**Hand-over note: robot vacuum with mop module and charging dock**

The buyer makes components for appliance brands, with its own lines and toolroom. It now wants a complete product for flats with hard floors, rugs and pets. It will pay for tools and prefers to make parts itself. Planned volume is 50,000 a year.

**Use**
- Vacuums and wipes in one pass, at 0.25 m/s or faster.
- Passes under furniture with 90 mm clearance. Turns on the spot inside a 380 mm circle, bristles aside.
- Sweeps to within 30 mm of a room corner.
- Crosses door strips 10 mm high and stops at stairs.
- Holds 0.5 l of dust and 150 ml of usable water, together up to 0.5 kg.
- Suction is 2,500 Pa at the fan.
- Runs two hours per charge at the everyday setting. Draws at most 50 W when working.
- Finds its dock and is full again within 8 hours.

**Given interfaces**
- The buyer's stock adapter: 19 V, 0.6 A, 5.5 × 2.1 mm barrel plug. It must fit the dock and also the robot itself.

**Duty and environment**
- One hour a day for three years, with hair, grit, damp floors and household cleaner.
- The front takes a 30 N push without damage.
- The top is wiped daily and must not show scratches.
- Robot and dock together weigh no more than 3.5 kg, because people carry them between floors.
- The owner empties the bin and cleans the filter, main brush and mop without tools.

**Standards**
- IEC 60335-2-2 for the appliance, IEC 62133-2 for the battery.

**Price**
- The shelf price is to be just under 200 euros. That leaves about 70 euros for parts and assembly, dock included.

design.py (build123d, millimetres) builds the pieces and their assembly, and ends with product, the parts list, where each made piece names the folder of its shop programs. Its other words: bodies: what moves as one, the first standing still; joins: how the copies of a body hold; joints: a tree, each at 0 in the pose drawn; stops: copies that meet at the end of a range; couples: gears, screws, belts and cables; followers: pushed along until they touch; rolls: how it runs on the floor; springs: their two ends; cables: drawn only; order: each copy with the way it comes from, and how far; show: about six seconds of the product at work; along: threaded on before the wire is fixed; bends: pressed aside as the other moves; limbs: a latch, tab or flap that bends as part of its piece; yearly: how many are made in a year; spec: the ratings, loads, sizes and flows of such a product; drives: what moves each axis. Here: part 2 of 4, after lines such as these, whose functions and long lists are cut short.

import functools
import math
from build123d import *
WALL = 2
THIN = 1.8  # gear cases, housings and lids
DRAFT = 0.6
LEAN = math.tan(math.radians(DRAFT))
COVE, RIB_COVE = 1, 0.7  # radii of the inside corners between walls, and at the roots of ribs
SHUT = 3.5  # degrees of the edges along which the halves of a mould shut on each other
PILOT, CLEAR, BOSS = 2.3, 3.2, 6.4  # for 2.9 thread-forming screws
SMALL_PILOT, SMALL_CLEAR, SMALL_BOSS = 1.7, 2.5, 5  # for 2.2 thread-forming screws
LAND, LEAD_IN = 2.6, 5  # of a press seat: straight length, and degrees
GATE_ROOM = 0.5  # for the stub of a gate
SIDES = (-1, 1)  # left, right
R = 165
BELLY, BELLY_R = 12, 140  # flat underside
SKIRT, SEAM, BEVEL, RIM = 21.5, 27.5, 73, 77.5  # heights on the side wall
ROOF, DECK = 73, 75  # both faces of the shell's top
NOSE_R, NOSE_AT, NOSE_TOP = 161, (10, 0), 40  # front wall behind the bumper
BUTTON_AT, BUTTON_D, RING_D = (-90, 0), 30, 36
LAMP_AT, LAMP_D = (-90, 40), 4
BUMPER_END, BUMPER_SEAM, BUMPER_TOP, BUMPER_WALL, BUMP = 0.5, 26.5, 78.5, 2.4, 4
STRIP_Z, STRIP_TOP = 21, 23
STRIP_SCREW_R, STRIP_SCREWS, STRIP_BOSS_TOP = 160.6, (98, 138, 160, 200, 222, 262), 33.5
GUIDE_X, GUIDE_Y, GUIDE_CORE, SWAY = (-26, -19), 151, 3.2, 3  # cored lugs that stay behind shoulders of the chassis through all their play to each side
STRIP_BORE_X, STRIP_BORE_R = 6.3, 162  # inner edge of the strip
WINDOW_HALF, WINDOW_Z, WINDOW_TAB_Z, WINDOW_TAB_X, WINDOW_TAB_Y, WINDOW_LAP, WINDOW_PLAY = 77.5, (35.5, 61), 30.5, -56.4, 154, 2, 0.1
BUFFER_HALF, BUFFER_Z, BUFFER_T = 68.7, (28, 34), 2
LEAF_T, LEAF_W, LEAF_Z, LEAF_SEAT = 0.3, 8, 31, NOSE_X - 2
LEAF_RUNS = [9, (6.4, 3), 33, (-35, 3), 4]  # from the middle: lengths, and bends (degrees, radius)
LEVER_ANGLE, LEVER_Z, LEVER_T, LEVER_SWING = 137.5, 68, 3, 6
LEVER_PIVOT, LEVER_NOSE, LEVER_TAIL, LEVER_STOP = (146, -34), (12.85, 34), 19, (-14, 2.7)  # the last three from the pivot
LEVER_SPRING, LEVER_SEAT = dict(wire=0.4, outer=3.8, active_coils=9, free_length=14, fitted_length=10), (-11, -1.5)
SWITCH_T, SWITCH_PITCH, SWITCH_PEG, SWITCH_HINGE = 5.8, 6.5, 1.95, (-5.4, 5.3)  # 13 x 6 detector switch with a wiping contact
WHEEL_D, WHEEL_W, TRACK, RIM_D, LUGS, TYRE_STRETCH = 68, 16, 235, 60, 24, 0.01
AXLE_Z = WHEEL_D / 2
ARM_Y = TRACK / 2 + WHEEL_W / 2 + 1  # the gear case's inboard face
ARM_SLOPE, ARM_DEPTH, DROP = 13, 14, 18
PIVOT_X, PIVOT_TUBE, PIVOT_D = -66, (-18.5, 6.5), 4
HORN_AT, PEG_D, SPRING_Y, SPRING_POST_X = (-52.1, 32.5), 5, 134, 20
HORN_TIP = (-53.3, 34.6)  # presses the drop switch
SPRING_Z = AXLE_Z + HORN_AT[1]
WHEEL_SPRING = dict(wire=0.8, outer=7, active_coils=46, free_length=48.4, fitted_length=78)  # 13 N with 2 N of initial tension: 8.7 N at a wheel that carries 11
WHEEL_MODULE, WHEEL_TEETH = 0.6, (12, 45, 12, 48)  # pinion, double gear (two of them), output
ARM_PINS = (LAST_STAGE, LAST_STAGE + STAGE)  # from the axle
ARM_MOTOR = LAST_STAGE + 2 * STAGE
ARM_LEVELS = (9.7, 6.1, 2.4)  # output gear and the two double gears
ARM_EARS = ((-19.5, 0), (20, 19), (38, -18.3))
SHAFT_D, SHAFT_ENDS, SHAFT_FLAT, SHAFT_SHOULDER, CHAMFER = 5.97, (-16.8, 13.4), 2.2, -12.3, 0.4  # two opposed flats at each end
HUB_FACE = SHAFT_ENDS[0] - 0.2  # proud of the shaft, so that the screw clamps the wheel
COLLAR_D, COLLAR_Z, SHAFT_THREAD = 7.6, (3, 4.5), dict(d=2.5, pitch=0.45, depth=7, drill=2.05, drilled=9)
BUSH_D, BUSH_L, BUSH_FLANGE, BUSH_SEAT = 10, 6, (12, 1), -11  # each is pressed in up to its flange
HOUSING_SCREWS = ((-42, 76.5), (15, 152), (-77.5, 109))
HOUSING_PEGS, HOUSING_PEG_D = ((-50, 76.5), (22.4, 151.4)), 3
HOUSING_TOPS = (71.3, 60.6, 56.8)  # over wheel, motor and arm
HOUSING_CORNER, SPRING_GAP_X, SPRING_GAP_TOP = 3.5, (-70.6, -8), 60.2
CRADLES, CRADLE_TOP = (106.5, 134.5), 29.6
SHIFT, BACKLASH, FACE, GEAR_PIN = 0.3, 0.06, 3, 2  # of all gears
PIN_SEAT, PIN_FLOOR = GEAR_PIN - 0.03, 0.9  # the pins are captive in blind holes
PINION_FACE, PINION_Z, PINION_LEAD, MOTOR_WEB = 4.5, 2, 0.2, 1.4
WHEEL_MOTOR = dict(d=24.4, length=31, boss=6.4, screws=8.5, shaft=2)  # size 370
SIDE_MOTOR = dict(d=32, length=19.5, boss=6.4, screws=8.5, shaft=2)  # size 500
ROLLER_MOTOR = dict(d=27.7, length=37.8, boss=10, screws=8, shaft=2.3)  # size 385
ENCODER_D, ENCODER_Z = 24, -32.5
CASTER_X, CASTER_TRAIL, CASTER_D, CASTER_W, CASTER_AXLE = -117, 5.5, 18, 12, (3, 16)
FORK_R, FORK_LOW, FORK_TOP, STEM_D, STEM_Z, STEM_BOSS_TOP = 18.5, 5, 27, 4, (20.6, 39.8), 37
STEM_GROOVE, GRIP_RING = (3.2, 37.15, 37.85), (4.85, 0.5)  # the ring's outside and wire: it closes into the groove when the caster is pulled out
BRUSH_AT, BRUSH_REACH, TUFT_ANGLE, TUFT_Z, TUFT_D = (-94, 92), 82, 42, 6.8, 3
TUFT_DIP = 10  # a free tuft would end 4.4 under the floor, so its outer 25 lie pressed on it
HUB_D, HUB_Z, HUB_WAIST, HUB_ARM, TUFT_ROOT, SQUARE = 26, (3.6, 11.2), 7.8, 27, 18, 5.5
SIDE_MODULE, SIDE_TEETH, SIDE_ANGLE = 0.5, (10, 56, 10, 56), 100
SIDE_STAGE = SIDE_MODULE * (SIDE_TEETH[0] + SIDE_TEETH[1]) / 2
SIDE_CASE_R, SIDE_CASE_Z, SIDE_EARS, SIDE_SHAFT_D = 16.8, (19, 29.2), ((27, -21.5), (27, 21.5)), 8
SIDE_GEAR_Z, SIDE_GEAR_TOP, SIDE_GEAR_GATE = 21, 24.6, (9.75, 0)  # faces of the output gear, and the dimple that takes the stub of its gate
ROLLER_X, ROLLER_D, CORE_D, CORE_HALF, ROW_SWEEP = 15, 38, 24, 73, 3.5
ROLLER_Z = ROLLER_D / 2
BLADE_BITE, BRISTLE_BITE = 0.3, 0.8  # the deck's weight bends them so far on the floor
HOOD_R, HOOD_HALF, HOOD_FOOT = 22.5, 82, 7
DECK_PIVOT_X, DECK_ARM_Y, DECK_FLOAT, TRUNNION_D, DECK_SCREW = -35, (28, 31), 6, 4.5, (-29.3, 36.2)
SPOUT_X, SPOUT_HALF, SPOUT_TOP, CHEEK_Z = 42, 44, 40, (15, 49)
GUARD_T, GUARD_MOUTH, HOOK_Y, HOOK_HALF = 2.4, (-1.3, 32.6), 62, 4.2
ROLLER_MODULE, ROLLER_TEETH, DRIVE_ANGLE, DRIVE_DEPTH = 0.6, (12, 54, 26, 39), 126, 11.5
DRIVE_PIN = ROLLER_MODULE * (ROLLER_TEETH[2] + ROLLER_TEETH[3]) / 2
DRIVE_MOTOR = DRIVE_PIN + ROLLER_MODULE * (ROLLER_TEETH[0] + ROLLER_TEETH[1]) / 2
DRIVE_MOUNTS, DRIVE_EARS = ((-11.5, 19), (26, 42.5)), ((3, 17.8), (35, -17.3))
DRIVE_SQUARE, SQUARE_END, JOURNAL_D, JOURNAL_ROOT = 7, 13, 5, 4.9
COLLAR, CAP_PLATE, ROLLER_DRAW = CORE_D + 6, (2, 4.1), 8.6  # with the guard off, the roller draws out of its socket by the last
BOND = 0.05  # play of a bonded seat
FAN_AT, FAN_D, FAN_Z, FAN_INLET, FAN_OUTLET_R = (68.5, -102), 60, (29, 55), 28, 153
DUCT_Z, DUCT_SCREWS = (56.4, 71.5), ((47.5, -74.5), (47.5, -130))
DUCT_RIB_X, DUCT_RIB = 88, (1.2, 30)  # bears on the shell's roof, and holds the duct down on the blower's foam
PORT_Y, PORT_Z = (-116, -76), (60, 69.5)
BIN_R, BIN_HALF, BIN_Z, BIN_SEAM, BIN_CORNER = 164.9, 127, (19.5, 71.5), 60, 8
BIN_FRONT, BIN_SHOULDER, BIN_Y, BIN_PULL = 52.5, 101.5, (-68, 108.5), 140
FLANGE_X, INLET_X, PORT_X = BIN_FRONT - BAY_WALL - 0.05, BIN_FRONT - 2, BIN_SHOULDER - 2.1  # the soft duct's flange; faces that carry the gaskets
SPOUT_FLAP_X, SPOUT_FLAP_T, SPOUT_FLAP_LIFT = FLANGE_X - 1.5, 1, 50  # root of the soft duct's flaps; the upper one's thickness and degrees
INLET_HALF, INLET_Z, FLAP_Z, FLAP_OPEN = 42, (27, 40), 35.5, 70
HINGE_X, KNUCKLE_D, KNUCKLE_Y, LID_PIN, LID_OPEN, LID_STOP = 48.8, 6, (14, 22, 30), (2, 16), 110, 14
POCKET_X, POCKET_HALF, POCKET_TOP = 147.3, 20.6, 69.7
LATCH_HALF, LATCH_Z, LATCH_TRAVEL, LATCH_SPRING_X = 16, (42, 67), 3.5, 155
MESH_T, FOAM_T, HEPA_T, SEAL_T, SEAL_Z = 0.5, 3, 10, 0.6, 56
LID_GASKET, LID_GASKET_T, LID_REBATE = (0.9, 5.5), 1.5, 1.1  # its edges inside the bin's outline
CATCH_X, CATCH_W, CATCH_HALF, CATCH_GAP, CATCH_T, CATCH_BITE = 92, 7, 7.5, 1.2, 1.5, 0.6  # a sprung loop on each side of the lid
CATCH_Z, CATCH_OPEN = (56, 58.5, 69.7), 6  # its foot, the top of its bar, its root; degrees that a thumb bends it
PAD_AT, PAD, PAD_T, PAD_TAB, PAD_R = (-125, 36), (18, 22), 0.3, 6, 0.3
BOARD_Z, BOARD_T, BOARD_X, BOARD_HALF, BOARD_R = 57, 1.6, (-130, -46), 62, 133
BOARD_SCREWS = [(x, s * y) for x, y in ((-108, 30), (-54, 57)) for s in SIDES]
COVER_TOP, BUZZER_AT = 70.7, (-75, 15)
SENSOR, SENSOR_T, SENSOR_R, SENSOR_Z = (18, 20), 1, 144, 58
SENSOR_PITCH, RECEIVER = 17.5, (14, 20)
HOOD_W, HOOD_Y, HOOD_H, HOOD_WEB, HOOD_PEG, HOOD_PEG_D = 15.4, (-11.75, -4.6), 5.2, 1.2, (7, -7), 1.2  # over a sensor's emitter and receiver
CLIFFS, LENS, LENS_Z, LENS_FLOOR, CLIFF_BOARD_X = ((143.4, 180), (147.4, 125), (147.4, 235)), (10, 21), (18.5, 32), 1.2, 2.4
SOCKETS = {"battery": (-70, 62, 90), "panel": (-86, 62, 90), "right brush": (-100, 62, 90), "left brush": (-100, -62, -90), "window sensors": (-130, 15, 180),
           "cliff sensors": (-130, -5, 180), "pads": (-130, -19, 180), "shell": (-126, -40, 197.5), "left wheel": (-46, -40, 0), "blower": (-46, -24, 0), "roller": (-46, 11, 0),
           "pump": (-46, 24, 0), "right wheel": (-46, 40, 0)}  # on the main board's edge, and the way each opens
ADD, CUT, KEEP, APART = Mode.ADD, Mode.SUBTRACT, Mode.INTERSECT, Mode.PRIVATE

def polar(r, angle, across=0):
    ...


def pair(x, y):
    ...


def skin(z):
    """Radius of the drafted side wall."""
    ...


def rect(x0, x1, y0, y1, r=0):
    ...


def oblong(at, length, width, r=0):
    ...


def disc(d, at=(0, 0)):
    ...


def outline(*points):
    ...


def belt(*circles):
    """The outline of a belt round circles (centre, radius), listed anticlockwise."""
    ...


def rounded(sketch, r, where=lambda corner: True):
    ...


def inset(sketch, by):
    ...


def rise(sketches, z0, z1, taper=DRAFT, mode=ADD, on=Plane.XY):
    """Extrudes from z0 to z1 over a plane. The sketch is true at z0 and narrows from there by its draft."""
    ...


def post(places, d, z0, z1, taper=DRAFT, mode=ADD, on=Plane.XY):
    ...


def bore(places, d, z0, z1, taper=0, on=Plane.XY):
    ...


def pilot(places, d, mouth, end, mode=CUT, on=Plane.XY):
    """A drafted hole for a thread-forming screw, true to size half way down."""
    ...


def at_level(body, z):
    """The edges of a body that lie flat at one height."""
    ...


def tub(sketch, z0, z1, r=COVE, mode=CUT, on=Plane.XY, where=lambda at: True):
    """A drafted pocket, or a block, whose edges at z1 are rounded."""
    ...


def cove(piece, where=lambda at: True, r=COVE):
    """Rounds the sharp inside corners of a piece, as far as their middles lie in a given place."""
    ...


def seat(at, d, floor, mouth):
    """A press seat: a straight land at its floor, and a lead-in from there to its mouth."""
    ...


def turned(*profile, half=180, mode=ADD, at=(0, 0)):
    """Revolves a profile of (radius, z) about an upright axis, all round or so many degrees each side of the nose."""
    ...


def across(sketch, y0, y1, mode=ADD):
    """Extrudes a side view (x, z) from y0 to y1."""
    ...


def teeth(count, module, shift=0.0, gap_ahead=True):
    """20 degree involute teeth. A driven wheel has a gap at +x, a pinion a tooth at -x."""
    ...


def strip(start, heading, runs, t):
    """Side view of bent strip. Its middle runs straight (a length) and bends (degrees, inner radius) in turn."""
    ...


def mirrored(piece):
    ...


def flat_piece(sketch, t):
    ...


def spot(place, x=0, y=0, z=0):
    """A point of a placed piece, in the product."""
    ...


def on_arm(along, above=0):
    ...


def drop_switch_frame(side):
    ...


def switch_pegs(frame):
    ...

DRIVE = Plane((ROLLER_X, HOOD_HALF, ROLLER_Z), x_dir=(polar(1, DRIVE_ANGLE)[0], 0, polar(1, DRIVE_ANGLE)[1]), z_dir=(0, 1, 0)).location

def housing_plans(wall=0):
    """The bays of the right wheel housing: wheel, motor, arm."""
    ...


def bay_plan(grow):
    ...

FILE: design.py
def pad_runs(folded):
    """The pad's strip from its middle outward: face, bend, leg and, once it is fitted, the folded tab."""
    leg, tab, arc = WALL - 2 * PAD_R, 1.6, math.pi / 2 * (PAD_R + PAD_T / 2)
    return [PAD[0] / 2 - PAD_R - PAD_T, (90, PAD_R), *([leg, (90, PAD_R), tab] if folded else [leg + arc + tab])]


def pad_face():
    return oblong((0, 0), PAD[0] - 2 * (PAD_R + PAD_T) - 1, PAD[1], 2)


def make_charging_pad(folded=True):
    with BuildPart() as pad:
        rise(pad_face(), -PAD_T, 0, 0)
        across(strip((0, -PAD_T / 2), 0, pad_runs(folded), PAD_T), -PAD_TAB / 2, PAD_TAB / 2)
        mirror(about=Plane.YZ)
    return pad.part


def make_cliff_lens():
    """The hood's black web passes through its floor, and parts it into two windows."""
    face, inside = CLIFF_BOARD_X - SENSOR_T, LENS[0] / 2 - 1.05
    with BuildPart() as lens:
        rise(oblong((0, 0), *LENS, 1), LENS_Z[1], LENS_Z[0])
        rise(rect(-inside, inside, -SENSOR[0] / 2 + 1, SENSOR[0] / 2 - 1), LENS_Z[1], LENS_Z[0] + LENS_FLOOR, mode=CUT)
        rise(rect(face - 0.05, CLIFF_BOARD_X + 0.05, -SENSOR[0] / 2 - 0.05, SENSOR[0] / 2 + 0.05), LENS_Z[1], LENS_Z[0] + 3, 0, CUT)
        rise(rect(face - HOOD_H + 0.4, face + 0.1, -HOOD_WEB / 2 - 0.1, HOOD_WEB / 2 + 0.1), LENS_Z[0], LENS_Z[0] + LENS_FLOOR + 0.1, 0, CUT)
    return lens.part


def hood_pegs():
    return [(s * HOOD_PEG[0], HOOD_PEG[1]) for s in SIDES]


def make_sensor_hood():
    """Opaque, with one tunnel for the emitter and one for the receiver; z points away from the board."""
    (mouth, back), half, roof = HOOD_Y, HOOD_W / 2, HOOD_H - HOOD_WEB
    with BuildPart() as hood:
        rise(rect(-half, half, mouth, back), roof, HOOD_H, 0)
        rise([rect(s * (half - 1.4), s * half, mouth, back) for s in SIDES], roof, 0)
        rise(rect(-HOOD_WEB / 2, HOOD_WEB / 2, mouth - LENS_FLOOR, back + 2), roof + 0.4, 0)
        post(hood_pegs(), HOOD_PEG_D - BOND, 0, -SENSOR_T, 0)
    return hood.part


def board_plan(r=BOARD_R):
    return rounded(rect(*BOARD_X, -BOARD_HALF, BOARD_HALF) & disc(2 * r), 3, lambda v: abs(v.Y) > BOARD_HALF - 1)


def make_main_board():
    return flat_piece(board_plan() - [disc(CLEAR, at) for at in BOARD_SCREWS], BOARD_T)


def make_sensor_board():
    return flat_piece(oblong((0, 0), *SENSOR, 1) - disc(SMALL_CLEAR) - [disc(HOOD_PEG_D, at) for at in hood_pegs()], SENSOR_T)


def make_receiver_board():
    return flat_piece(oblong((0, 0), *RECEIVER, 1) - disc(SMALL_CLEAR), SENSOR_T)


def make_board_cover():
    foot, plan = BOARD_Z + BOARD_T, board_plan(BOARD_R - 1.5)  # the window's sensors pass its front edge
    with BuildPart() as cover:
        rise(inset(plan, -1.5), COVER_TOP - 2.5, COVER_TOP)
        rise(plan, COVER_TOP - 2.5, COVER_TOP - 1.5, 0, CUT)
        post(BOARD_SCREWS, 8.8, COVER_TOP - 1, foot)
        bore(BOARD_SCREWS, 6.3, COVER_TOP, foot + 1.3, DRAFT)
        bore(BOARD_SCREWS, CLEAR, foot, COVER_TOP)
        bore([BUTTON_AT, LAMP_AT, BUZZER_AT], LAMP_D + 1.5, COVER_TOP - 1.5, COVER_TOP)
        latches = [Pos(x, y) * Rot(0, 0, angle) * rect(-17, 9, -8, 8, 2) for x, y, angle in (SOCKETS["battery"], SOCKETS["roller"])]
        rise(latches, COVER_TOP - 2.5, COVER_TOP, 0, CUT)  # for the latches of the two power plugs
    return cover.part


# Bumper


def band(z0, z1, depth, half, mode=ADD, proud=0.0, flare=0.09):
    """A band of the bumper's skin, each side of the nose; its edges open outward."""
    out = flare * (depth + proud)
    return turned((skin(z0) - depth, z0), (skin(z0) + proud, z0 - out), (skin(z1) + proud, z1 + out), (skin(z1) - depth, z1), half=half, mode=mode)


def under_window(x, play=0):
    """Side view of what lies under the window's lower edge, from the nose as far as x."""
    front, low = -R - 2, WINDOW_Z[0] - play - 0.9
    return outline((front, 0), (x, 0), (x, low + 1.6 * (1 - x / front)), (front, low))


def window_body(play, proud):
    lap = BUMPER_WALL / 2
    with BuildPart(mode=APART) as body:
        band(WINDOW_TAB_Z - play, WINDOW_Z[1] + play, lap, WINDOW_HALF + play / 3, proud=proud)
        for s in SIDES:  # tabs stay at both ends, and at the nose, under the buffer
            across(under_window(0, play), s * (4 + play), s * (WINDOW_TAB_Y - play), CUT)
        band(WINDOW_Z[0] + WINDOW_LAP - play, WINDOW_Z[1] - WINDOW_LAP + play, BUMPER_WALL + proud, WINDOW_HALF - 1.5 + play / 3, proud=0.2 - lap)
    return body.part


def strip_lugs(d, r_out):
    return [Rot(0, 0, a) * (disc(d, (STRIP_SCREW_R, 0)) + rect(STRIP_SCREW_R, r_out, -d / 2, d / 2)) for a in STRIP_SCREWS]


@functools.cache
def make_bumper():
    with BuildPart() as bumper:
        turned((R, BUMPER_SEAM), (skin(BEVEL + 0.5), BEVEL + 0.5), (161.5, BUMPER_TOP), (158, BUMPER_TOP), (156, DECK + 1.2), (156, DECK + 0.55),
               (skin(DECK) - BUMPER_WALL, DECK + 0.1), (R - BUMPER_WALL, BUMPER_SEAM), half=92)
        rise(rect(BUMPER_END - (BUMPER_TOP + 1 - BUMPER_SEAM) * LEAN, R, -R - 5, R + 5), BUMPER_TOP + 1, BUMPER_SEAM - 1, mode=CUT)
        rise(strip_lugs(SMALL_BOSS, R - 1.5), STRIP_BOSS_TOP, BUMPER_SEAM)
        add(window_body(WINDOW_PLAY, 0.5), mode=CUT)
        pilot([polar(STRIP_SCREW_R, a) for a in STRIP_SCREWS], SMALL_PILOT, BUMPER_SEAM, STRIP_BOSS_TOP - 1)
    return bumper.part


def make_bumper_window():
    with BuildPart() as window:
        add(window_body(0, 0))
        for s in SIDES:  # the end tabs are blunt
            across(under_window(WINDOW_TAB_X), s * (WINDOW_TAB_Y - 1), s * R, CUT)
    return window.part

def make_bumper_strip():
    screws = [polar(STRIP_SCREW_R, a) for a in STRIP_SCREWS]
    with BuildPart() as strip_:
        turned((150, STRIP_Z), (R - 0.8, STRIP_Z), (R - 0.06, STRIP_Z + 0.8), (R, BUMPER_SEAM), (R - BUMPER_WALL, BUMPER_SEAM), (R - BUMPER_WALL - 0.05, STRIP_TOP), (150, STRIP_TOP), half=92)
        bore((STRIP_BORE_X, 0), 2 * STRIP_BORE_R, STRIP_Z, STRIP_TOP)
        rise(rect(BUMPER_END, R, -R - 5, R + 5), STRIP_Z - 1, BUMPER_SEAM + 1, mode=CUT)
        rise(strip_lugs(7, R - 1.2)[1:-1] + [rect(*GUIDE_X, s * GUIDE_Y, s * (R - 3.2)) for s in SIDES], STRIP_Z, BUMPER_SEAM)
        bore(pair(sum(GUIDE_X) / 2, GUIDE_Y + 3), GUIDE_CORE, STRIP_Z, BUMPER_SEAM - THIN, DRAFT)
        bore(screws, 4.6, STRIP_Z, BUMPER_SEAM - THIN, DRAFT)
        bore(screws, SMALL_CLEAR, STRIP_Z, BUMPER_SEAM)
    return strip_.part


def make_bumper_buffer():
    low, high = BUFFER_Z
    with BuildPart() as buffer:
        turned((skin(low), low), (R + BUFFER_T - 0.6, low), (R + BUFFER_T, low + 0.8), (R + BUFFER_T - 0.1, high - 0.8), (R + BUFFER_T - 0.7, high), (skin(high), high), half=BUFFER_HALF)
    return buffer.part


def make_bumper_spring():
    with BuildPart() as leaf:
        across(strip((0, LEAF_T / 2), 0, LEAF_RUNS, LEAF_T), -LEAF_W / 2, LEAF_W / 2)
        mirror(about=Plane.YZ)
        bore((0, 0), SMALL_CLEAR, 0, LEAF_T)
    return leaf.part


def make_lever_spring():
    return coil(LEVER_SPRING)


def make_bump_lever():
    with BuildPart() as lever:
        rise([disc(9), belt(((0, 0), 2.2), (LEVER_NOSE, 1.6)), disc(6, LEVER_NOSE), belt(((0, 0), 1.5), ((-LEVER_TAIL, 0), 1.5))], -LEVER_T / 2, LEVER_T / 2, 0)
        rise(oblong(LEVER_SEAT, 1.8, 5), -0.9, 0.9, 0)  # pin of its spring
        bore((0, 0), 5.2, -LEVER_T, LEVER_T)
    return lever.part


# Gears and gear cases


def double_gear(module, counts, shifts):
    with BuildPart() as gear:
        rise(teeth(counts[1], module, -shifts[0]), 0, FACE, 0)
        rise(teeth(counts[2], module, shifts[1], gap_ahead=False), FACE, FACE + PINION_FACE, 0)
        rise(disc(module * counts[1] - 5.5) - disc(5), 0, 1.2, 0, CUT)
        if counts[2] > 20:
            rise(disc(module * counts[2] - 4.5) - disc(5.4), FACE + PINION_FACE, FACE, mode=CUT)
        bore((0, 0), GEAR_PIN + 0.1, 0, FACE + PINION_FACE)
    return gear.part


def pinion(module, count, motor):
    with BuildPart() as gear:
        rise(teeth(count, module, SHIFT, gap_ahead=False), 0, PINION_FACE, 0)
        bore((0, 0), motor["shaft"], 0, PINION_FACE)
        bore((0, 0), motor["shaft"] + 2 * PINION_LEAD, 0, 2 * PINION_LEAD, 45)
    return gear.part


def gear_case(plan, ears, depth, r=0):
    """Floor, wall and screw ears of an open gear case; r rounds the corner between floor and wall."""
    rise(plan, 0, depth)
    rise([belt((at, SMALL_BOSS / 2), (tuple(Vector(at) + (plan.center() - at).normalized() * 2)[:2], SMALL_BOSS / 2)) for at in ears], 0, depth)
    if r:
        tub(inset(plan, THIN - 0.1), depth, THIN, r)
    else:
        rise(inset(plan, THIN - 0.1), depth, THIN, mode=CUT)
    pilot(ears, SMALL_PILOT, depth, depth - 7)


def gear_cover(plan, ears, depth, lap):
    """A flat cover on such a case, with a lip that laps inside the wall where the gears leave room."""
    rise([plan, *[disc(SMALL_BOSS + 0.6, at) for at in ears]], depth, depth + WALL, 0)
    rise((inset(plan, THIN) - inset(plan, THIN + 1.1)) & lap, depth - 1.2, depth, 0)
    bore(ears, SMALL_CLEAR, depth, depth + WALL)


def motor_holes(at, motor, angle, face, heads):
    """The heads lie in a recess, so that the screws enter the motor by their diameter and no further than it allows."""
    screws = [tuple(Vector(at) + polar(0, angle, s * motor["screws"]))[:2] for s in SIDES]
    rise(belt(*[(screw_at, 2.65) for screw_at in screws]), face + math.copysign(MOTOR_WEB, heads - face), heads, 0, CUT)
    bore(tuple(at), motor["boss"] + 0.1, face, heads)
    bore(screws, 2.8, face, heads)


# Drive wheels; the left arm is drawn, the right one is its mirror image


def arm_plan():
    return belt((on_arm(0), 17.3), (on_arm(ARM_PINS[1]), 16.4), (on_arm(ARM_MOTOR), 13), (on_arm(ARM_PINS[1]), 16.4))


def arm_bores():
    """The seats of pivot and bushes: place, diameter, ends."""
    return ((PIVOT_X, SEAM - AXLE_Z), PIVOT_D - 0.03, PIVOT_TUBE), ((0, 0), BUSH_D - 0.03, (BUSH_SEAT, THIN))


@functools.cache
def make_left_arm_case(reamed=True):
    pivot, pins = (PIVOT_X, SEAM - AXLE_Z), [on_arm(s) for s in ARM_PINS]
    with BuildPart() as case:
        lug, horn, shoulder = belt((pivot, 4.15), ((-42, 6), 10), (on_arm(ARM_MOTOR), 12.6)), belt((HORN_AT, PEG_D / 2 + 0.1), ((HORN_AT[0] - 4.9, 18), 7.5)), SPRING_Y - ARM_Y - 1
        rise([lug, horn + belt((HORN_TIP, PEG_D / 2), ((HORN_AT[0] - 2, HORN_AT[1] - 3), PEG_D / 2 + 0.4))], 0, shoulder)
        tub(inset(lug, THIN), shoulder, THIN, RIB_COVE)
        rise(inset(horn, THIN) & rect(-R, R, 0, HORN_AT[1] - 3), shoulder, THIN, mode=CUT)
        gear_case(arm_plan(), [on_arm(*ear) for ear in ARM_EARS], ARM_DEPTH, RIB_COVE)
        post(HORN_AT, PEG_D, shoulder, shoulder + 4.5)
        post(pivot, 8, 0, PIVOT_TUBE[0])
        post(pivot, 8, 0, PIVOT_TUBE[1])
        post((0, 0), BUSH_D + 4, 0, BUSH_SEAT, 1)
        cove(case, lambda at: at.length < BUSH_D, RIB_COVE)
        for at, level in zip(pins, ARM_LEVELS[1:]):
            post(at, 5, 1, level - 0.2)
        for at, d, ends in arm_bores():
            if reamed:
                bore(at, d, *ends)
            else:
                for end in ends:
                    bore(at, d - 0.25, end, sum(ends) / 2, 1)
        bore(HORN_AT, 2, 0, shoulder - 1, DRAFT)
        bore(pins, PIN_SEAT, PIN_FLOOR, ARM_DEPTH)
        motor_holes(on_arm(ARM_MOTOR), WHEEL_MOTOR, 180 - ARM_SLOPE, 0, THIN)
    return case.part


def make_right_arm_case(reamed=True):
    return mirrored(make_left_arm_case(reamed))


@functools.cache
def make_left_arm_cover():
    pins = [on_arm(s) for s in ARM_PINS]
    with BuildPart() as cover:
        gear_cover(arm_plan(), [on_arm(*ear) for ear in ARM_EARS], ARM_DEPTH, rect(-70, -14, -30, 30))
        post(pins[1], 5, ARM_DEPTH, ARM_LEVELS[2] + FACE + PINION_FACE + 0.3)
        bore(pins, GEAR_PIN + 0.05, 0, ARM_DEPTH + WALL - PIN_FLOOR)
    return cover.part


def make_right_arm_cover():
    return mirrored(make_left_arm_cover())


def make_wheel_pinion():
    return pinion(WHEEL_MODULE, WHEEL_TEETH[0], WHEEL_MOTOR)


def make_wheel_double_gear():
    return double_gear(WHEEL_MODULE, WHEEL_TEETH, (SHIFT, SHIFT))


def keyed_hole(play):
    return disc(SHAFT_D + play) & oblong((0, 0), 2 * SHAFT_FLAT + play, 2 * SHAFT_D)


def make_wheel_output_gear():
    with BuildPart() as gear:
        rise(teeth(WHEEL_TEETH[3], WHEEL_MODULE, -SHIFT), 0, FACE + 0.8, 0)
        rise(disc(23) - disc(11), FACE + 0.8, WALL, 0, CUT)
        rise(keyed_hole(-0.03), 0, FACE + 0.8, 0, CUT)
    return gear.part


def make_wheel_shaft():
    low, high, r = *SHAFT_ENDS, SHAFT_D / 2
    with BuildPart() as shaft:
        turned((0, low), (r - CHAMFER, low), (r, low + CHAMFER), (r, high - CHAMFER), (r - CHAMFER, high), (0, high))
        post((0, 0), COLLAR_D, *COLLAR_Z, 0)
        for z in ((low, SHAFT_SHOULDER), (ARM_LEVELS[0], high)):
            rise([rect(s * SHAFT_FLAT, s * SHAFT_D, -SHAFT_D, SHAFT_D) for s in SIDES], *z, 0, CUT)
        bore((0, 0), SHAFT_THREAD["d"], low, low + SHAFT_THREAD["depth"])
        bore((0, 0), SHAFT_THREAD["drill"], low, low + SHAFT_THREAD["drilled"])
    return shaft.part


def rim_body(mode, d=RIM_D):
    """The wheel's crowned rim, with the keys that drive the tyre."""
    keyed = disc(d) + [Rot(0, 0, a) * rect(d / 2 - 1, RIM_D / 2 + 1, -1, 1) for a in range(0, 360, 60)]
    for s in SIDES:
        rise(keyed, 0, s * WHEEL_W / 2, mode=mode)


def make_wheel():
    face = -WHEEL_W / 2
    with BuildPart() as wheel:
        rim_body(ADD)
        bore((0, 0), RIM_D - 2 * THIN + 0.2, -face, face + WALL, 1)
        post((0, 0), 10.5, face, face + SHAFT_SHOULDER - HUB_FACE, 1)
        rise(disc(19.2) - disc(15.8), face + WALL, face + 12, 1)  # laps over the bearing boss against hair
        cove(wheel, lambda at: abs(at.Z - face - WALL) < 0.01)
        rise([Rot(0, 0, a) * rect(4.6, RIM_D / 2 - 1.5, -0.65, 0.65) for a in range(30, 360, 60)], face + WALL, face + 4.4, 1.5)
        rise(keyed_hole(0.02), face, face + 6, -DRAFT, CUT)
    return wheel.part


def make_tyre():
    with BuildPart() as tyre:
        Cylinder(WHEEL_D / 2, WHEEL_W)
        chamfer(tyre.edges().filter_by(GeomType.CIRCLE), 0.8)
        for s in SIDES:
            rise([Rot(0, 0, (k + 0.25 * s) * 360 / LUGS) * rect(WHEEL_D / 2 - 1.4, WHEEL_D, -1.3, 1.3) for k in range(LUGS)], s * WHEEL_W / 2, 0, 0, CUT)
        rim_body(CUT, RIM_D * (1 - TYRE_STRETCH))
    return tyre.part


@functools.cache
def under_peg():
    """The window through which the core forms the underside of the spring's peg."""
    with BuildPart(mode=APART) as window:
        rise(oblong((SPRING_POST_X, SPRING_Y + 1.3), PEG_D + 0.1, 4.6), SPRING_Z, HOUSING_TOPS[2] - THIN - COVE, -SHUT)
    return window.part


def make_right_wheel_housing():
    wheel_top, motor_top, arm_top = HOUSING_TOPS
    roof_edges = (lambda at: True, lambda at: at.Y < 120, lambda at: at.Y > 128)  # all but those where the motor's bay and the arm's meet
    with BuildPart() as housing:
        for plan, top, r, edges in zip(housing_plans(), HOUSING_TOPS, (THIN + COVE, THIN + COVE, THIN), roof_edges):
            tub(plan, SEAM, top, r, ADD, where=edges)
        cove(housing)
        rise([oblong(at, 9.6, 9.6, 3) for at in HOUSING_SCREWS] + [oblong(at, 9.6, 1) for at in ((-42, 81.5), (15, 147))] + [oblong((-72.6, 109), 1, 3.6)], SEAM, SEAM + WALL, 0)
        rise([belt((peg, 3.6), (at, 3.6)) for peg, at in zip(HOUSING_PEGS, HOUSING_SCREWS)], SEAM, SEAM + WALL, 0)
        for plan, top, edges in zip(housing_plans(THIN), HOUSING_TOPS, roof_edges):
            tub(plan, SEAM, top - THIN, where=edges)
        rise(rect(*SPRING_GAP_X, 126, 145) & disc(2 * (NOSE_R - THIN - 0.5), (BUMP, 0)), arm_top - 3, arm_top, 0, CUT)  # open under the spring
        rise(rect(*SPRING_GAP_X, 125.8, 145), arm_top, SPRING_GAP_TOP, SHUT, CUT)
        for y, top in zip(CRADLES, (motor_top - 1, arm_top)):
            rise(rect(-71.6, PIVOT_X + 1.6, y - 1.3, y + 1.3), top, CRADLE_TOP)  # shuts the pivot's cradle
        cove(housing, lambda at: -71.5 < at.X < -70 and CRADLE_TOP + 5 < at.Z < arm_top - 5 and abs(at.Y - CRADLES[0]) < 1.5, RIB_COVE)
        rise(rect(-1.2, 1.2, 129.5, 141), arm_top - 1, AXLE_Z + 17.89)  # upper stop of the arm
        anchor = rect(SPRING_POST_X - PEG_D / 2 - 0.2, SPRING_POST_X + 4.6, 127.5, SPRING_Y - 0.8)
        rise(anchor, arm_top - THIN, SPRING_Z + PEG_D / 2 + 0.3)
        rise(inset(anchor, THIN + 0.1), arm_top - THIN - COVE, SPRING_Z, mode=CUT)
        add(under_peg(), mode=CUT)
        post((SPRING_POST_X, SPRING_Z), PEG_D, 1.5 - SPRING_Y, -3.5 - SPRING_Y, on=Plane.XZ)  # for the spring's eye
        post(switch_pegs(drop_switch_frame(1)), SWITCH_PEG, motor_top - 1, motor_top + SWITCH_T - 0.3, 0)
        bore(list(HOUSING_SCREWS), CLEAR, SEAM, SEAM + WALL)
        bore(list(HOUSING_PEGS), HOUSING_PEG_D + 0.2, SEAM, SEAM + WALL)
        rise(oblong((-51, 88), 12, 7, 2), motor_top - THIN, motor_top, 0, CUT)  # for the motor's lead
    return housing.part


def make_left_wheel_housing():
    return mirrored(make_right_wheel_housing())


def coil(spring):
    return flat_piece(disc(spring["outer"]) - disc(spring["outer"] - 2 * spring["wire"]), spring["fitted_length"])


def make_wheel_spring():
    wire, outer, length = (WHEEL_SPRING[size] for size in ("wire", "outer", "fitted_length"))
    r, eye = (outer - wire) / 2, disc(outer) - disc(outer - 2 * wire)
    with BuildPart() as spring:
        rise(eye, 2 * r, length - 2 * r, 0)
        for z, s in ((r, 1), (length - r, -1)):
            across(Pos(0, z) * (eye + rect(r - wire / 3, r + wire / 3, 0, s * (r + wire))), -wire / 2, wire / 2)
        rise(disc(2 * outer), 0, length, 0, KEEP)
    return spring.part


def make_encoder_board():
    tabs = [disc(2.1, at) for at in pair(0, WHEEL_MOTOR["d"] / 3)]
    return flat_piece(disc(ENCODER_D) - disc(3) - tabs, SENSOR_T)


# Caster


def make_caster_fork():
    axle_z, roof = CASTER_D / 2, CASTER_D + 0.8
    pocket = lambda grow: oblong((CASTER_TRAIL, 0), CASTER_D + 1.4 + 2 * grow, CASTER_W + 0.8 + 2 * grow, 1 + grow)
    with BuildPart(mode=APART) as room:
        turned((0, 6.6), (10.6, 6.6), (FORK_R - 1.9, 13), (FORK_R - 1.7, 24), (0, 24))
        fillet(at_level(room, 13), 2 * COVE)
        tub(pocket(THIN), FORK_LOW, roof + THIN, THIN + RIB_COVE)
    with BuildPart() as fork:
        turned((0, FORK_LOW), (11.3, FORK_LOW), (FORK_R - 0.2, BELLY + 0.3), (FORK_R, 24), (0, 24))  # the cone leads a sill from the belly to the roller
        add(room.part, mode=CUT)
        cove(fork, lambda at: at.Z < 7, RIB_COVE)
        post((0, 0), 8, roof, FORK_TOP)
        cove(fork, lambda at: abs(at.Z - roof - THIN) < 1.5 and math.hypot(at.X, at.Y) < 4.1, RIB_COVE)
        tub(pocket(0), FORK_LOW, roof, 0.8)
        bore((0, 0), STEM_D - 0.06, STEM_Z[0], FORK_TOP)
        bore((CASTER_TRAIL, axle_z), CASTER_AXLE[0] - 0.04, -FORK_R, FORK_R, on=Plane.XZ)
    return fork.part


def roller(d, w, axle):
    """A barrel roller, cored from both ends if it is thick."""
    with BuildPart() as piece:
        waist, mouth = axle / 2 + 0.08, axle / 2 + 0.08 + w / 2 * LEAN
        turned((waist, 0), (mouth, -w / 2), (d / 2 - 1, -w / 2), (d / 2 - 0.1, -w / 4), (d / 2, 0), (d / 2 - 0.1, w / 4), (d / 2 - 1, w / 2), (mouth, w / 2))
        if d > 12:
            for s in SIDES:
                rise(disc(d - 5) - disc(axle + 4), s * w / 2, s, mode=CUT)
    return piece.part


def make_caster_roller():
    return roller(CASTER_D, CASTER_W, CASTER_AXLE[0])


def make_caster_axle():
    return dowel(*CASTER_AXLE)  # the knurl on one end isn't drawn


def make_caster_stem():
    (low, high), r, (groove, g0, g1) = STEM_Z, STEM_D / 2, STEM_GROOVE
    with BuildPart() as stem:
        turned((0, low), (r - CHAMFER, low), (r, low + CHAMFER), (r, g0), (groove / 2, g0), (groove / 2, g1), (r, g1), (r, high - CHAMFER), (r - CHAMFER, high), (0, high))
    return stem.part


# Side brushes


def side_plan(wall=0):
    return belt(((0, 0), SIDE_CASE_R - wall), ((2 * SIDE_STAGE, 0), SIDE_CASE_R - wall))


def side_ears():
    return belt(*[(at, 3.8) for at in SIDE_EARS])


def make_side_gear_case():
    low, top = SIDE_CASE_Z
    with BuildPart() as case:
        rise(side_plan(), top, low)
        rise(side_ears(), top - THIN, top, 0)
        post((0, 0), SIDE_SHAFT_D + 4.2, low, BELLY + 0.3)
        rise(side_plan(1.6), top, low + 1.6, mode=CUT)
        post((SIDE_STAGE, 0), 4.6, low - 1.1 - PIN_FLOOR, SIDE_GEAR_Z - 0.1, 0)
        post((0, 0), SIDE_SHAFT_D + 3, low + 1, SIDE_GEAR_Z - 0.1, 0)
        bore((0, 0), SIDE_SHAFT_D + 0.25, top, BELLY, DRAFT / 2 + 0.2)
        bore((SIDE_STAGE, 0), PIN_SEAT, low - 1.1, top)
        bore(list(SIDE_EARS), CLEAR, top - THIN, top)
    return case.part


def make_side_gear_cover():
    z = SIDE_CASE_Z[1]
    with BuildPart() as cover:
        rise([side_plan(), side_ears()], z, z + THIN, 0)
        rise((side_plan(1.7) - side_plan(2.8)) - rect(2, 2 * SIDE_STAGE - 2, -20, 20), z - 1.2, z, 0)
        post((SIDE_STAGE, 0), 4.4, z - 0.5, z, 0)
        post((-6, 0), 3, z, SIDE_GEAR_TOP + 0.3)  # keeps the output gear down
        bore((SIDE_STAGE, 0), GEAR_PIN + 0.05, z - 1, z + 0.8)
        bore(list(SIDE_EARS), CLEAR, z, z + THIN)
        motor_holes((2 * SIDE_STAGE, 0), SIDE_MOTOR, 0, z + THIN, z)
    return cover.part


def make_side_pinion():
    return pinion(SIDE_MODULE, SIDE_TEETH[0], SIDE_MOTOR)


def make_side_double_gear():
    return double_gear(SIDE_MODULE, SIDE_TEETH, (SHIFT, SHIFT))


def make_side_output_gear():
    top = SIDE_GEAR_TOP
    with BuildPart() as gear:
        rise(teeth(SIDE_TEETH[3], SIDE_MODULE, -SHIFT), SIDE_GEAR_Z, top, 0)
        rise(disc(23) - disc(12), SIDE_GEAR_Z, top - THIN, 0, CUT)
        bore(SIDE_GEAR_GATE, 2.6, top, top - GATE_ROOM, 20)
        post((0, 0), SIDE_SHAFT_D - 0.08, SIDE_GEAR_Z, HUB_Z[1])
        rise(oblong((0, 0), SQUARE, SQUARE, 0.8), HUB_Z[1], HUB_Z[0] + 3.4)
        bore((0, 0), 4.4, top, HUB_Z[1] + 2.6, DRAFT)
        pilot((0, 0), SMALL_PILOT, HUB_Z[0] + 3.4, HUB_Z[1] + 1.5)
    return gear.part


def make_felt_washer():
    return flat_piece(disc(SIDE_SHAFT_D + 6.5) - disc(SIDE_SHAFT_D - 0.55), 0.8)


def tuft_socket(angle):
    """At the mouth of a tuft's hole; z points into the hub, and upward."""
    return Plane(Rot(0, 0, angle) * Pos(HUB_ARM, 0, TUFT_Z) * Rot(0, TUFT_DIP - 90, 0))


def make_brush_hub(drilled=True):
    low, top = HUB_Z
    arm = outline((HUB_D / 2 - 3, low + 2), (TUFT_ROOT, low + 2), (HUB_ARM, TUFT_Z - 2.8), (HUB_ARM, TUFT_Z + 2.8), (TUFT_ROOT, top), (HUB_D / 2 - 3, top))
    with BuildPart() as hub:
        turned((0, low), (HUB_D / 2 - 3, low), (HUB_D / 2 - 0.2, low + 2), (HUB_D / 2, HUB_WAIST), (HUB_D / 2 - 0.2, top), (0, top))
        for a in (0, 120, 240):
            with BuildPart(mode=APART) as socket:
                for z in HUB_Z:
                    rise(rect(0, HUB_ARM, -2.9, 2.9), HUB_WAIST, z)
                across(arm, -3, 3, KEEP)
            add(Rot(0, 0, a) * socket.part)
        rise(disc(HUB_D - 5) - disc(13), top, low + 3, mode=CUT)
        rise(oblong((0, 0), SQUARE + 0.05, SQUARE + 0.05, 0.8), top, low + 3.4, mode=CUT)
        bore((0, 0), 5, low, low + 1.9)
        bore((0, 0), SMALL_CLEAR, low, top)
        for a in (0, 120, 240) if drilled else ():
            bore((0, 0), TUFT_D, -1, HUB_ARM - TUFT_ROOT, on=tuft_socket(a))
    return hub.part


def make_bristle_tuft():
    """Straight as bought; drawn as the floor bends it."""
    rows = ((HUB_ARM + 1, TUFT_Z - 0.2, TUFT_D + 0.5, TUFT_D + 0.4), (40, 4.6, 3.8, 3), (54, 2.5, 4.8, 2.7), (68, 1, 6.2, 2.3), (BRUSH_REACH, 0.8, 7.6, 2))  # radius, height, width, depth
    with BuildPart() as tuft:
        for r, z, width, depth in rows:
            with BuildSketch(Plane.YZ.offset(r)):
                with Locations((0, z)):
                    Ellipse(width / 2, depth / 2)
        loft()
        post((0, 0), TUFT_D - BOND, -1.5, HUB_ARM - TUFT_ROOT - 0.3, 0, on=tuft_socket(0))
        rise(rect(HUB_ARM, BRUSH_REACH + 1, -TUFT_D * 2, TUFT_D * 2), -1, 0, 0, CUT)
        rise([outline((50, y / 2), (BRUSH_REACH + 1, y - 0.25), (BRUSH_REACH + 1, y + 0.25)) for y in (-2.2, -0.75, 0.75, 2.2)], -1, TUFT_Z, 0, CUT)
    return tuft.part


# Brush deck and roller


def hood_body(wall, mode):
    r, half, spread = HOOD_R - wall, HOOD_HALF - wall, (ROLLER_Z - HOOD_FOOT) * LEAN * (1 if wall else -1)
    arch = disc(2 * r, (ROLLER_X, ROLLER_Z)) & rect(-R, R, ROLLER_Z, R)
    legs = outline((ROLLER_X - r, ROLLER_Z), (ROLLER_X - r - spread, HOOD_FOOT), (ROLLER_X + r + spread, HOOD_FOOT), (ROLLER_X + r, ROLLER_Z))
    ends = [(half + spread * bool(wall), HOOD_FOOT), (half - 30 * LEAN * bool(wall), ROLLER_Z + 30), (-half + 30 * LEAN, ROLLER_Z + 30), (-half, ROLLER_Z), (-half - spread, HOOD_FOOT)]
    with BuildPart(mode=APART) as body:
        across(arch + legs, -half - 1, half + 1)
        rise(outline(*ends), -R, R, 0, KEEP, Plane.YZ)
    add(body.part, mode=mode)


def open_below(r):
    """A round seat on the roller's axis that is open downward."""
    return belt(((ROLLER_X, ROLLER_Z), r), ((ROLLER_X, -10), r + 0.35))


def spout_passage(grow=0, beyond=0):
    out = grow + beyond * LEAN - WALL
    with BuildPart(mode=APART) as room:
        rise(rect(-SPOUT_HALF - out, SPOUT_HALF + out, ROLLER_Z - out, SPOUT_TOP + out), SPOUT_X + beyond, ROLLER_X + 5, on=Plane.YZ)
    return room.part


@functools.cache
def make_brush_deck():
    front, rear = ROLLER_X - HOOD_R, ROLLER_X + HOOD_R
    (ax, az), (bx, bz) = DRIVE_MOUNTS
    with BuildPart() as deck:
        hood_body(0, ADD)
        rise(rect(ROLLER_X + 6, SPOUT_X, -SPOUT_HALF, SPOUT_HALF), ROLLER_Z, SPOUT_TOP)
        across(belt(((ax, az), 3), ((front + 2, az), 3)), HOOD_HALF - 9, HOOD_HALF)
        across(belt(((bx, bz), 3), ((bx, bz - 8), 3.1)), HOOD_HALF - 9, HOOD_HALF)
        for s in SIDES:
            across(belt(((DECK_PIVOT_X, ROLLER_Z), 3), ((front + 3, ROLLER_Z), 3)), s * DECK_ARM_Y[0], s * DECK_ARM_Y[1])
            across(disc(TRUNNION_D, (DECK_PIVOT_X, ROLLER_Z)), s * DECK_ARM_Y[1], s * (DECK_ARM_Y[1] + 8))
        rise([rect(front - 1.4, rear + 1.4, y - 5, y + 5) for y in (-HOOK_Y, HOOK_Y)], ROLLER_Z - 2, ROLLER_Z, 0)  # catches of the guard
        hood_body(WALL, CUT)
        add(spout_passage(), mode=CUT)
        across(open_below(12.1), HOOD_HALF - 3, HOOD_HALF + 1, CUT)
        across(open_below(COLLAR / 2 + 0.3), -HOOD_HALF - 1, -HOOD_HALF + 3, CUT)
        pilot(list(DRIVE_MOUNTS), PILOT, -HOOD_HALF, -HOOD_HALF + 8, on=Plane.XZ)
    return deck.part


def drive_plan():
    return belt(((0, 0), 14.6), ((DRIVE_PIN, 0), 19), ((DRIVE_MOTOR, 0), 12.6), ((DRIVE_PIN, 0), 19))


def drive_mounts():
    return [spot(DRIVE.inverse(), x, HOOD_HALF, z)[:2] for x, z in DRIVE_MOUNTS]


def make_roller_gear_case():
    with BuildPart() as case:
        rise([belt((at, 3.6), ((DRIVE_PIN, 0), 9)) for at in drive_mounts()], 0, WALL, 0)
        gear_case(drive_plan(), list(DRIVE_EARS), DRIVE_DEPTH)
        post((0, 0), 23.9, 0, -4.4, 1)
        post((DRIVE_PIN, 0), 5, 1, 2.3, 0)
        seat((0, 0), 21 + BOND, THIN - 5, THIN)  # bearing 6801
        bore((0, 0), 18.8, -4.4, THIN - 5, LEAD_IN)
        bore((DRIVE_PIN, 0), GEAR_PIN - 0.02, 0, DRIVE_DEPTH)  # glass-filled nylon takes less of a press
        bore(drive_mounts(), CLEAR, 0, WALL)
        motor_holes((DRIVE_MOTOR, 0), ROLLER_MOTOR, 0, 0, THIN)
    return case.part


def make_roller_gear_cover():
    with BuildPart() as cover:
        gear_cover(drive_plan(), list(DRIVE_EARS), DRIVE_DEPTH, rect(-20, 60, -30, 30))
        post((DRIVE_PIN, 0), 4.8, DRIVE_DEPTH - 1.2, DRIVE_DEPTH, 0)
        bore((DRIVE_PIN, 0), GEAR_PIN + 0.05, 0, DRIVE_DEPTH + 1)
        bore((0, 0), 3.4, DRIVE_DEPTH, DRIVE_DEPTH + WALL)
    return cover.part


def make_roller_pinion():
    return pinion(ROLLER_MODULE, ROLLER_TEETH[0], ROLLER_MOTOR)


def make_roller_double_gear():
    return double_gear(ROLLER_MODULE, ROLLER_TEETH, (SHIFT, 0))


def make_roller_output_gear():
    with BuildPart() as gear:
        rise(teeth(ROLLER_TEETH[3], ROLLER_MODULE), 2.6, 6.4, 0)
        post((0, 0), 13.6, THIN, 2.6, 0)
        post((0, 0), 12.02, THIN - 5, THIN, 0)
        post((0, 0), 4.8, 6.4, DRIVE_DEPTH - 0.2)  # its shoulder keeps the bearing in its seat
        post((0, 0), 3.2, DRIVE_DEPTH - 0.2, DRIVE_DEPTH + WALL, 0)
        socket, throat = oblong((0, 0), DRIVE_SQUARE + 0.05, DRIVE_SQUARE + 0.05, 0.6), THIN - 4.4  # drafted like the plug, with 0.15 of play
        rise(socket, throat, CORE_HALF + SQUARE_END - HOOD_HALF + 0.3, mode=CUT)
        rise(socket, throat, THIN - 5, -30, CUT)
    return gear.part


def chevron(w, half=CORE_HALF - 2):
    """Plan of one row on the roller: a V that gathers dirt toward the middle."""
    tip = ROW_SWEEP * (2 * half / (CORE_HALF - 2) - 1)
    return outline(*[(x + e * w / 2, y) for e in SIDES for x, y in ((tip, -half), (-ROW_SWEEP, 0), (tip, half))[::e]])


def core_bore(play):
    return disc(CORE_D - 6 + play) - rect(7.6 + play / 2, 12, -12, 12)


def make_roller_core():
    """Along y; the flats in its bore take the torque of the plugs."""
    with BuildPart() as core:
        across(disc(CORE_D), -CORE_HALF, CORE_HALF)
        for s in SIDES:
            rise(core_bore(0), s * CORE_HALF, s, mode=CUT, on=Plane.XZ)
        for a in range(0, 360, 90):
            rise(chevron(WALL + 0.06, CORE_HALF + 1), CORE_D / 2 - 1.7, CORE_D, 0, CUT, Plane(Rot(0, a, 0)))
    return core.part


def make_roller_blade():
    with BuildPart() as blade:
        rise(chevron(WALL), CORE_D / 2 - 1.7, ROLLER_D / 2 + 1, 1.5)
        across(disc(ROLLER_D + 2 * BLADE_BITE), -CORE_HALF, CORE_HALF, KEEP)
    return blade.part


def make_bristle_strip():
    half, count = CORE_HALF - 2, 14
    with BuildPart() as row:
        rise(chevron(WALL), CORE_D / 2 - 1.7, CORE_D / 2 + 0.5, 0)
        spots = [(ROW_SWEEP * (2 * (k + 0.5) / count - 1), s * half * (k + 0.5) / count) for k in range(count) for s in SIDES]
        rise([oblong(at, 1.6, 3.6) for at in spots], CORE_D / 2, ROLLER_D / 2 + 1, 0)
        across(disc(ROLLER_D + 2 * BRISTLE_BITE), -CORE_HALF, CORE_HALF, KEEP)
    return row.part


def roller_plug():
    """Spigot and hair collar; z points out of the core."""
    rise(core_bore(-BOND), 0, -8)
    post((0, 0), COLLAR, 0, WALL, 0)
    bore((0, 0), 11, -8, 0, DRAFT)


def make_roller_drive_plug():
    with BuildPart() as plug:
        roller_plug()
        rise(oblong((0, 0), DRIVE_SQUARE, DRIVE_SQUARE, 0.8), WALL, SQUARE_END)
        bore((0, 0), 3, 0, SQUARE_END - 2.5, DRAFT)
    return plug.part


def make_roller_idle_plug():
    with BuildPart() as plug:
        roller_plug()
        post((0, 0), 6.6, WALL, JOURNAL_ROOT, 0)
        post((0, 0), JOURNAL_D - BOND, JOURNAL_ROOT, JOURNAL_ROOT + 5, 0)
        bore((0, 0), 2, 0, 7, DRAFT)
    return plug.part


def make_roller_end_cap():
    """Its plate shuts the end of the hood."""
    r = COLLAR / 2 + 0.15
    with BuildPart() as cap:
        rise((disc(2 * r) & rect(-r, r, 0, r)) + rect(-r, r, HOOD_FOOT - ROLLER_Z, 0), *CAP_PLATE, 0)
        for end in (0, 7):
            post((0, 0), 15, sum(CAP_PLATE) / 2, end)
        seat((0, 0), 11 + BOND, 5, 0)  # bearing 685
        bore((0, 0), 9.2, 5, 5.6, 15)
    return cap.part


def make_brush_guard():
    low, (x0, x1) = HOOD_FOOT - GUARD_T, (ROLLER_X - HOOD_R - 3.6, ROLLER_X + HOOD_R + 3.6)
    with BuildPart() as guard:
        rise(rect(x0, x1, -HOOD_HALF - 4, HOOD_HALF - 0.2, 3), low, HOOD_FOOT, 0)
        chamfer(guard.faces().sort_by(Axis.Z)[0].edges(), 1.2)
        rise(rect(*GUARD_MOUTH, -CORE_HALF - 2.4, CORE_HALF + 2.4, 1), low, HOOD_FOOT, 0, CUT)
        rise([oblong(at, 3, 1.8) for e in SIDES for at in pair(ROLLER_X + e * (HOOD_R - 4), HOOD_HALF - WALL - 0.95)], HOOD_FOOT, HOOD_FOOT + 3, 0)  # locate it in the hood
        plate = -CORE_HALF - JOURNAL_ROOT - CAP_PLATE[1]
        keepers = [oblong((ROLLER_X + e * 11.5, plate - 1.2), 5, 2) for e in SIDES]  # keep the roller in its socket
        rise(keepers, HOOD_FOOT, HOOD_FOOT + 3, 0)
        rise(keepers, HOOD_FOOT + 3, HOOD_FOOT + 4.5, 20)
        for e in SIDES:  # four latches, each over a window; their ramps let go at a finger's pull
            x = lambda out: ROLLER_X + e * (HOOD_R + out)
            hook = outline((x(1.65), HOOD_FOOT), (x(3.1), HOOD_FOOT), (x(2.8), ROLLER_Z + 3.2), (x(1.8), ROLLER_Z + 3.2), (x(0.8), ROLLER_Z + 1), (x(0.8), ROLLER_Z + 0.63), (x(1.5), ROLLER_Z - 0.07))
            for y in (-HOOK_Y, HOOK_Y):
                with BuildPart(mode=APART) as latch:
                    across(hook, y - 5, y + 5)
                    rise(rect(x(-2), x(5), y - HOOK_HALF, y + HOOK_HALF), HOOD_FOOT, ROLLER_Z + 4, SHUT, KEEP)
                add(latch.part)
                rise(rect(x(-0.6), x(1.65), y - HOOK_HALF, y + HOOK_HALF), low, HOOD_FOOT, 0, CUT)
    return guard.part


def make_scraper():
    return flat_piece(oblong((0, 0), 2 * CORE_HALF, HOOD_FOOT), 1.5)

def make_soft_duct():
    """A funnel on the wall of the bay. The deck's spout floats between its cheeks, and bends the flaps above and under it."""
    t, front, sill, half = 1.2, ROLLER_X + HOOD_R + 0.6, INLET_Z[0] - 0.5, SPOUT_HALF + 0.2
    knee, back, low = SPOUT_X + 0.5, SPOUT_FLAP_X, ROLLER_Z - 0.2
    with BuildPart() as duct:
        for s in SIDES:
            across(outline((front, CHEEK_Z[0]), (knee + 3, CHEEK_Z[0]), (INLET_X, sill - t), (INLET_X, CHEEK_Z[1]), (front, CHEEK_Z[1])) - rect(FLANGE_X, R, 0, sill - t), s * half, s * (half + t))
        for wing, face in ((5.8, FLANGE_X), (t + 0.2, INLET_X)):
            rise(rect(-half - wing, half + wing, sill - t, CHEEK_Z[1]) - rect(-half, half, sill, SPOUT_TOP + 0.05), back, face, 0, on=Plane.YZ)
        across(outline((front, low), (knee, low), (back, sill), (back + t / 2, sill - t), (knee + t / 2, low - t), (front, low - t)), 0.5 - half, half - 0.5)
        rise(rect(front - 5, back, 0.5 - half, half - 0.5), SPOUT_TOP + 0.05, SPOUT_TOP + 0.05 + SPOUT_FLAP_T, 0)
    return duct.part


def make_inlet_gasket():
    return flat_piece(rect(-INLET_HALF - 3.2, INLET_HALF + 3.2, INLET_Z[0] - 1.7, INLET_Z[1] + 2.2, 1) - rect(-INLET_HALF, INLET_HALF, INLET_Z[0] + 0.5, INLET_Z[1], 1), FOAM_T)


# Air path behind the bin


def duct_plan(grow, mouth=PORT_X):
    """Its sides open toward the mouth by their draft."""
    (x, y), half = (FAN_AT[0] + 2, sum(PORT_Y) / 2), (PORT_Y[1] - PORT_Y[0]) / 2 + grow
    r = half - (PORT_X - x) * LEAN
    return belt(((x, y), r), ((x + R, y), r + R * LEAN)) & rect(0, mouth, -R, 0)


def duct_passage(grow=0, beyond=0):
    mouth, out = PORT_X + beyond, grow + beyond * LEAN
    with BuildPart(mode=APART) as room:
        rise(duct_plan(grow, mouth), *DUCT_Z, 0)
        rise(rect(-R, R, DUCT_Z[0] + 2.2 - out, PORT_Z[1] + out), mouth, FAN_AT[0] - FAN_D / 2, mode=KEEP, on=Plane.YZ)
        fillet([e for e in room.edges() if (e @ 0.5).X < mouth - 1 and abs((e % 0.5).Z) < 0.5], COVE)
    return room.part


def make_fan_duct():
    low, top = DUCT_Z
    with BuildPart() as duct:
        rise(duct_plan(WALL), low, top)
        fillet([e for e in at_level(duct, top) if (e @ 0.5).X < PORT_X - 1], WALL + COVE)
        rise([belt((at, 4), (FAN_AT, 12)) for at in DUCT_SCREWS] + [disc(FAN_INLET + 12, FAN_AT)], low, low + WALL, 0)
        rise(oblong((DUCT_RIB_X, sum(PORT_Y) / 2), *DUCT_RIB), top, ROOF)
        add(duct_passage(), mode=CUT)
        bore(FAN_AT, FAN_INLET - 2, low, low + 3.2)
        bore(list(DUCT_SCREWS), CLEAR, low, low + WALL)
    return duct.part


def make_port_gasket():
    return flat_piece(rect(PORT_Y[0] - 2.4, PORT_Y[1] + 2.4, PORT_Z[0] - 2.4, BIN_Z[1] + 0.9, 1) - rect(*PORT_Y, PORT_Z[0], PORT_Z[1] - 0.1, 1), FOAM_T)


def make_inlet_seal():
    return flat_piece(disc(FAN_INLET + 10) - disc(FAN_INLET), WALL)


def make_fan_mount():
    return flat_piece(disc(42) - disc(26), FOAM_T)


def make_exhaust_foam():
    return flat_piece(oblong((0, 0), 32, FAN_Z[1] - FAN_Z[0], 2), 6)


# Bin


def bin_plan(wall=0):
    return bay_plan(-wall) & disc(2 * (BIN_R - wall)) & rect(0, R, -BIN_HALF + wall, BIN_HALF - wall)


def pocket_plan(grow=0, r=BIN_R - 0.8):
    return rect(POCKET_X - grow, R + 5, -POCKET_HALF - grow, POCKET_HALF + grow) & disc(2 * r)


def knuckle(y0, y1, way):
    """A hinge eye on the bin's front wall, rooted below (-1) or above (1) the seam."""
    r = KNUCKLE_D / 2
    across(disc(KNUCKLE_D, (HINGE_X, BIN_SEAM)) + outline((HINGE_X, BIN_SEAM), (BIN_FRONT + 1, BIN_SEAM), (BIN_FRONT + 1, BIN_SEAM + way * (r + 0.8)), (HINGE_X, BIN_SEAM + way * r)), y0, y1)


def catch_frames():
    """On the bin's side walls, at the lid's catches; y points outward."""
    return [Pos(CATCH_X, y) * Rot(0, 0, 90 - 90 * s) for s, y in zip(SIDES, BIN_Y)]


def lid_catch():
    """Two legs that spring from the lid's top, and a bar with a lead-in and a lip for the thumb."""
    (foot, bar, root), top, out = CATCH_Z, BIN_Z[1], CATCH_GAP + CATCH_T
    lean = (root - bar) * LEAN
    with BuildPart(mode=APART) as loop:
        for end, taper in ((foot, DRAFT), (top, SHUT)):
            rise(rect(-CATCH_HALF, CATCH_HALF, -3, out + 2), BIN_SEAM, end, taper)
        rise(outline((CATCH_GAP, bar), (CATCH_GAP, foot + 1.6), (CATCH_GAP + 0.9, foot), (out + 1, foot), (out + 1, foot + 1), (out, bar), (out - 1.2 * lean, top), (-0.5, top),
                     (-0.5, BIN_SEAM), (0.02, BIN_SEAM), (lean, root), (CATCH_GAP - lean, root)), -R, R, 0, KEEP, Plane.YZ)
        rise(rect(-CATCH_W / 2, CATCH_W / 2, -3, out + 3), bar, top + 1, -SHUT, CUT)
    return loop.part


def gasket_plan(grow=0):
    outer, inner = LID_GASKET[0] - grow, LID_GASKET[1] + grow
    return (bin_plan(outer) - pocket_plan(outer - 0.1, R + 1)) - (bin_plan(inner) - pocket_plan(inner - 0.1, R + 1))


def inlet_passage(grow=0):
    with BuildPart(mode=APART) as room:
        rise(rect(-INLET_HALF - grow, INLET_HALF + grow, INLET_Z[0] - grow, INLET_Z[1] + grow, 2 + grow), BIN_FRONT - 1, BIN_FRONT + 3, on=Plane.YZ)
    return room.part


@functools.cache
def latch_window(grow=0, end=R + 5):
    half, sill = LATCH_HALF + 0.6 + grow, LATCH_Z[0] - LATCH_TRAVEL - grow
    with BuildPart(mode=APART) as window:
        rise(rect(R - 6, end, -half, half), POCKET_TOP, sill - 1)
        rise(rect(-half, half, sill, ROOF, 2.5 + grow), R - 6, end, 0, KEEP, Plane.YZ)
    return window.part
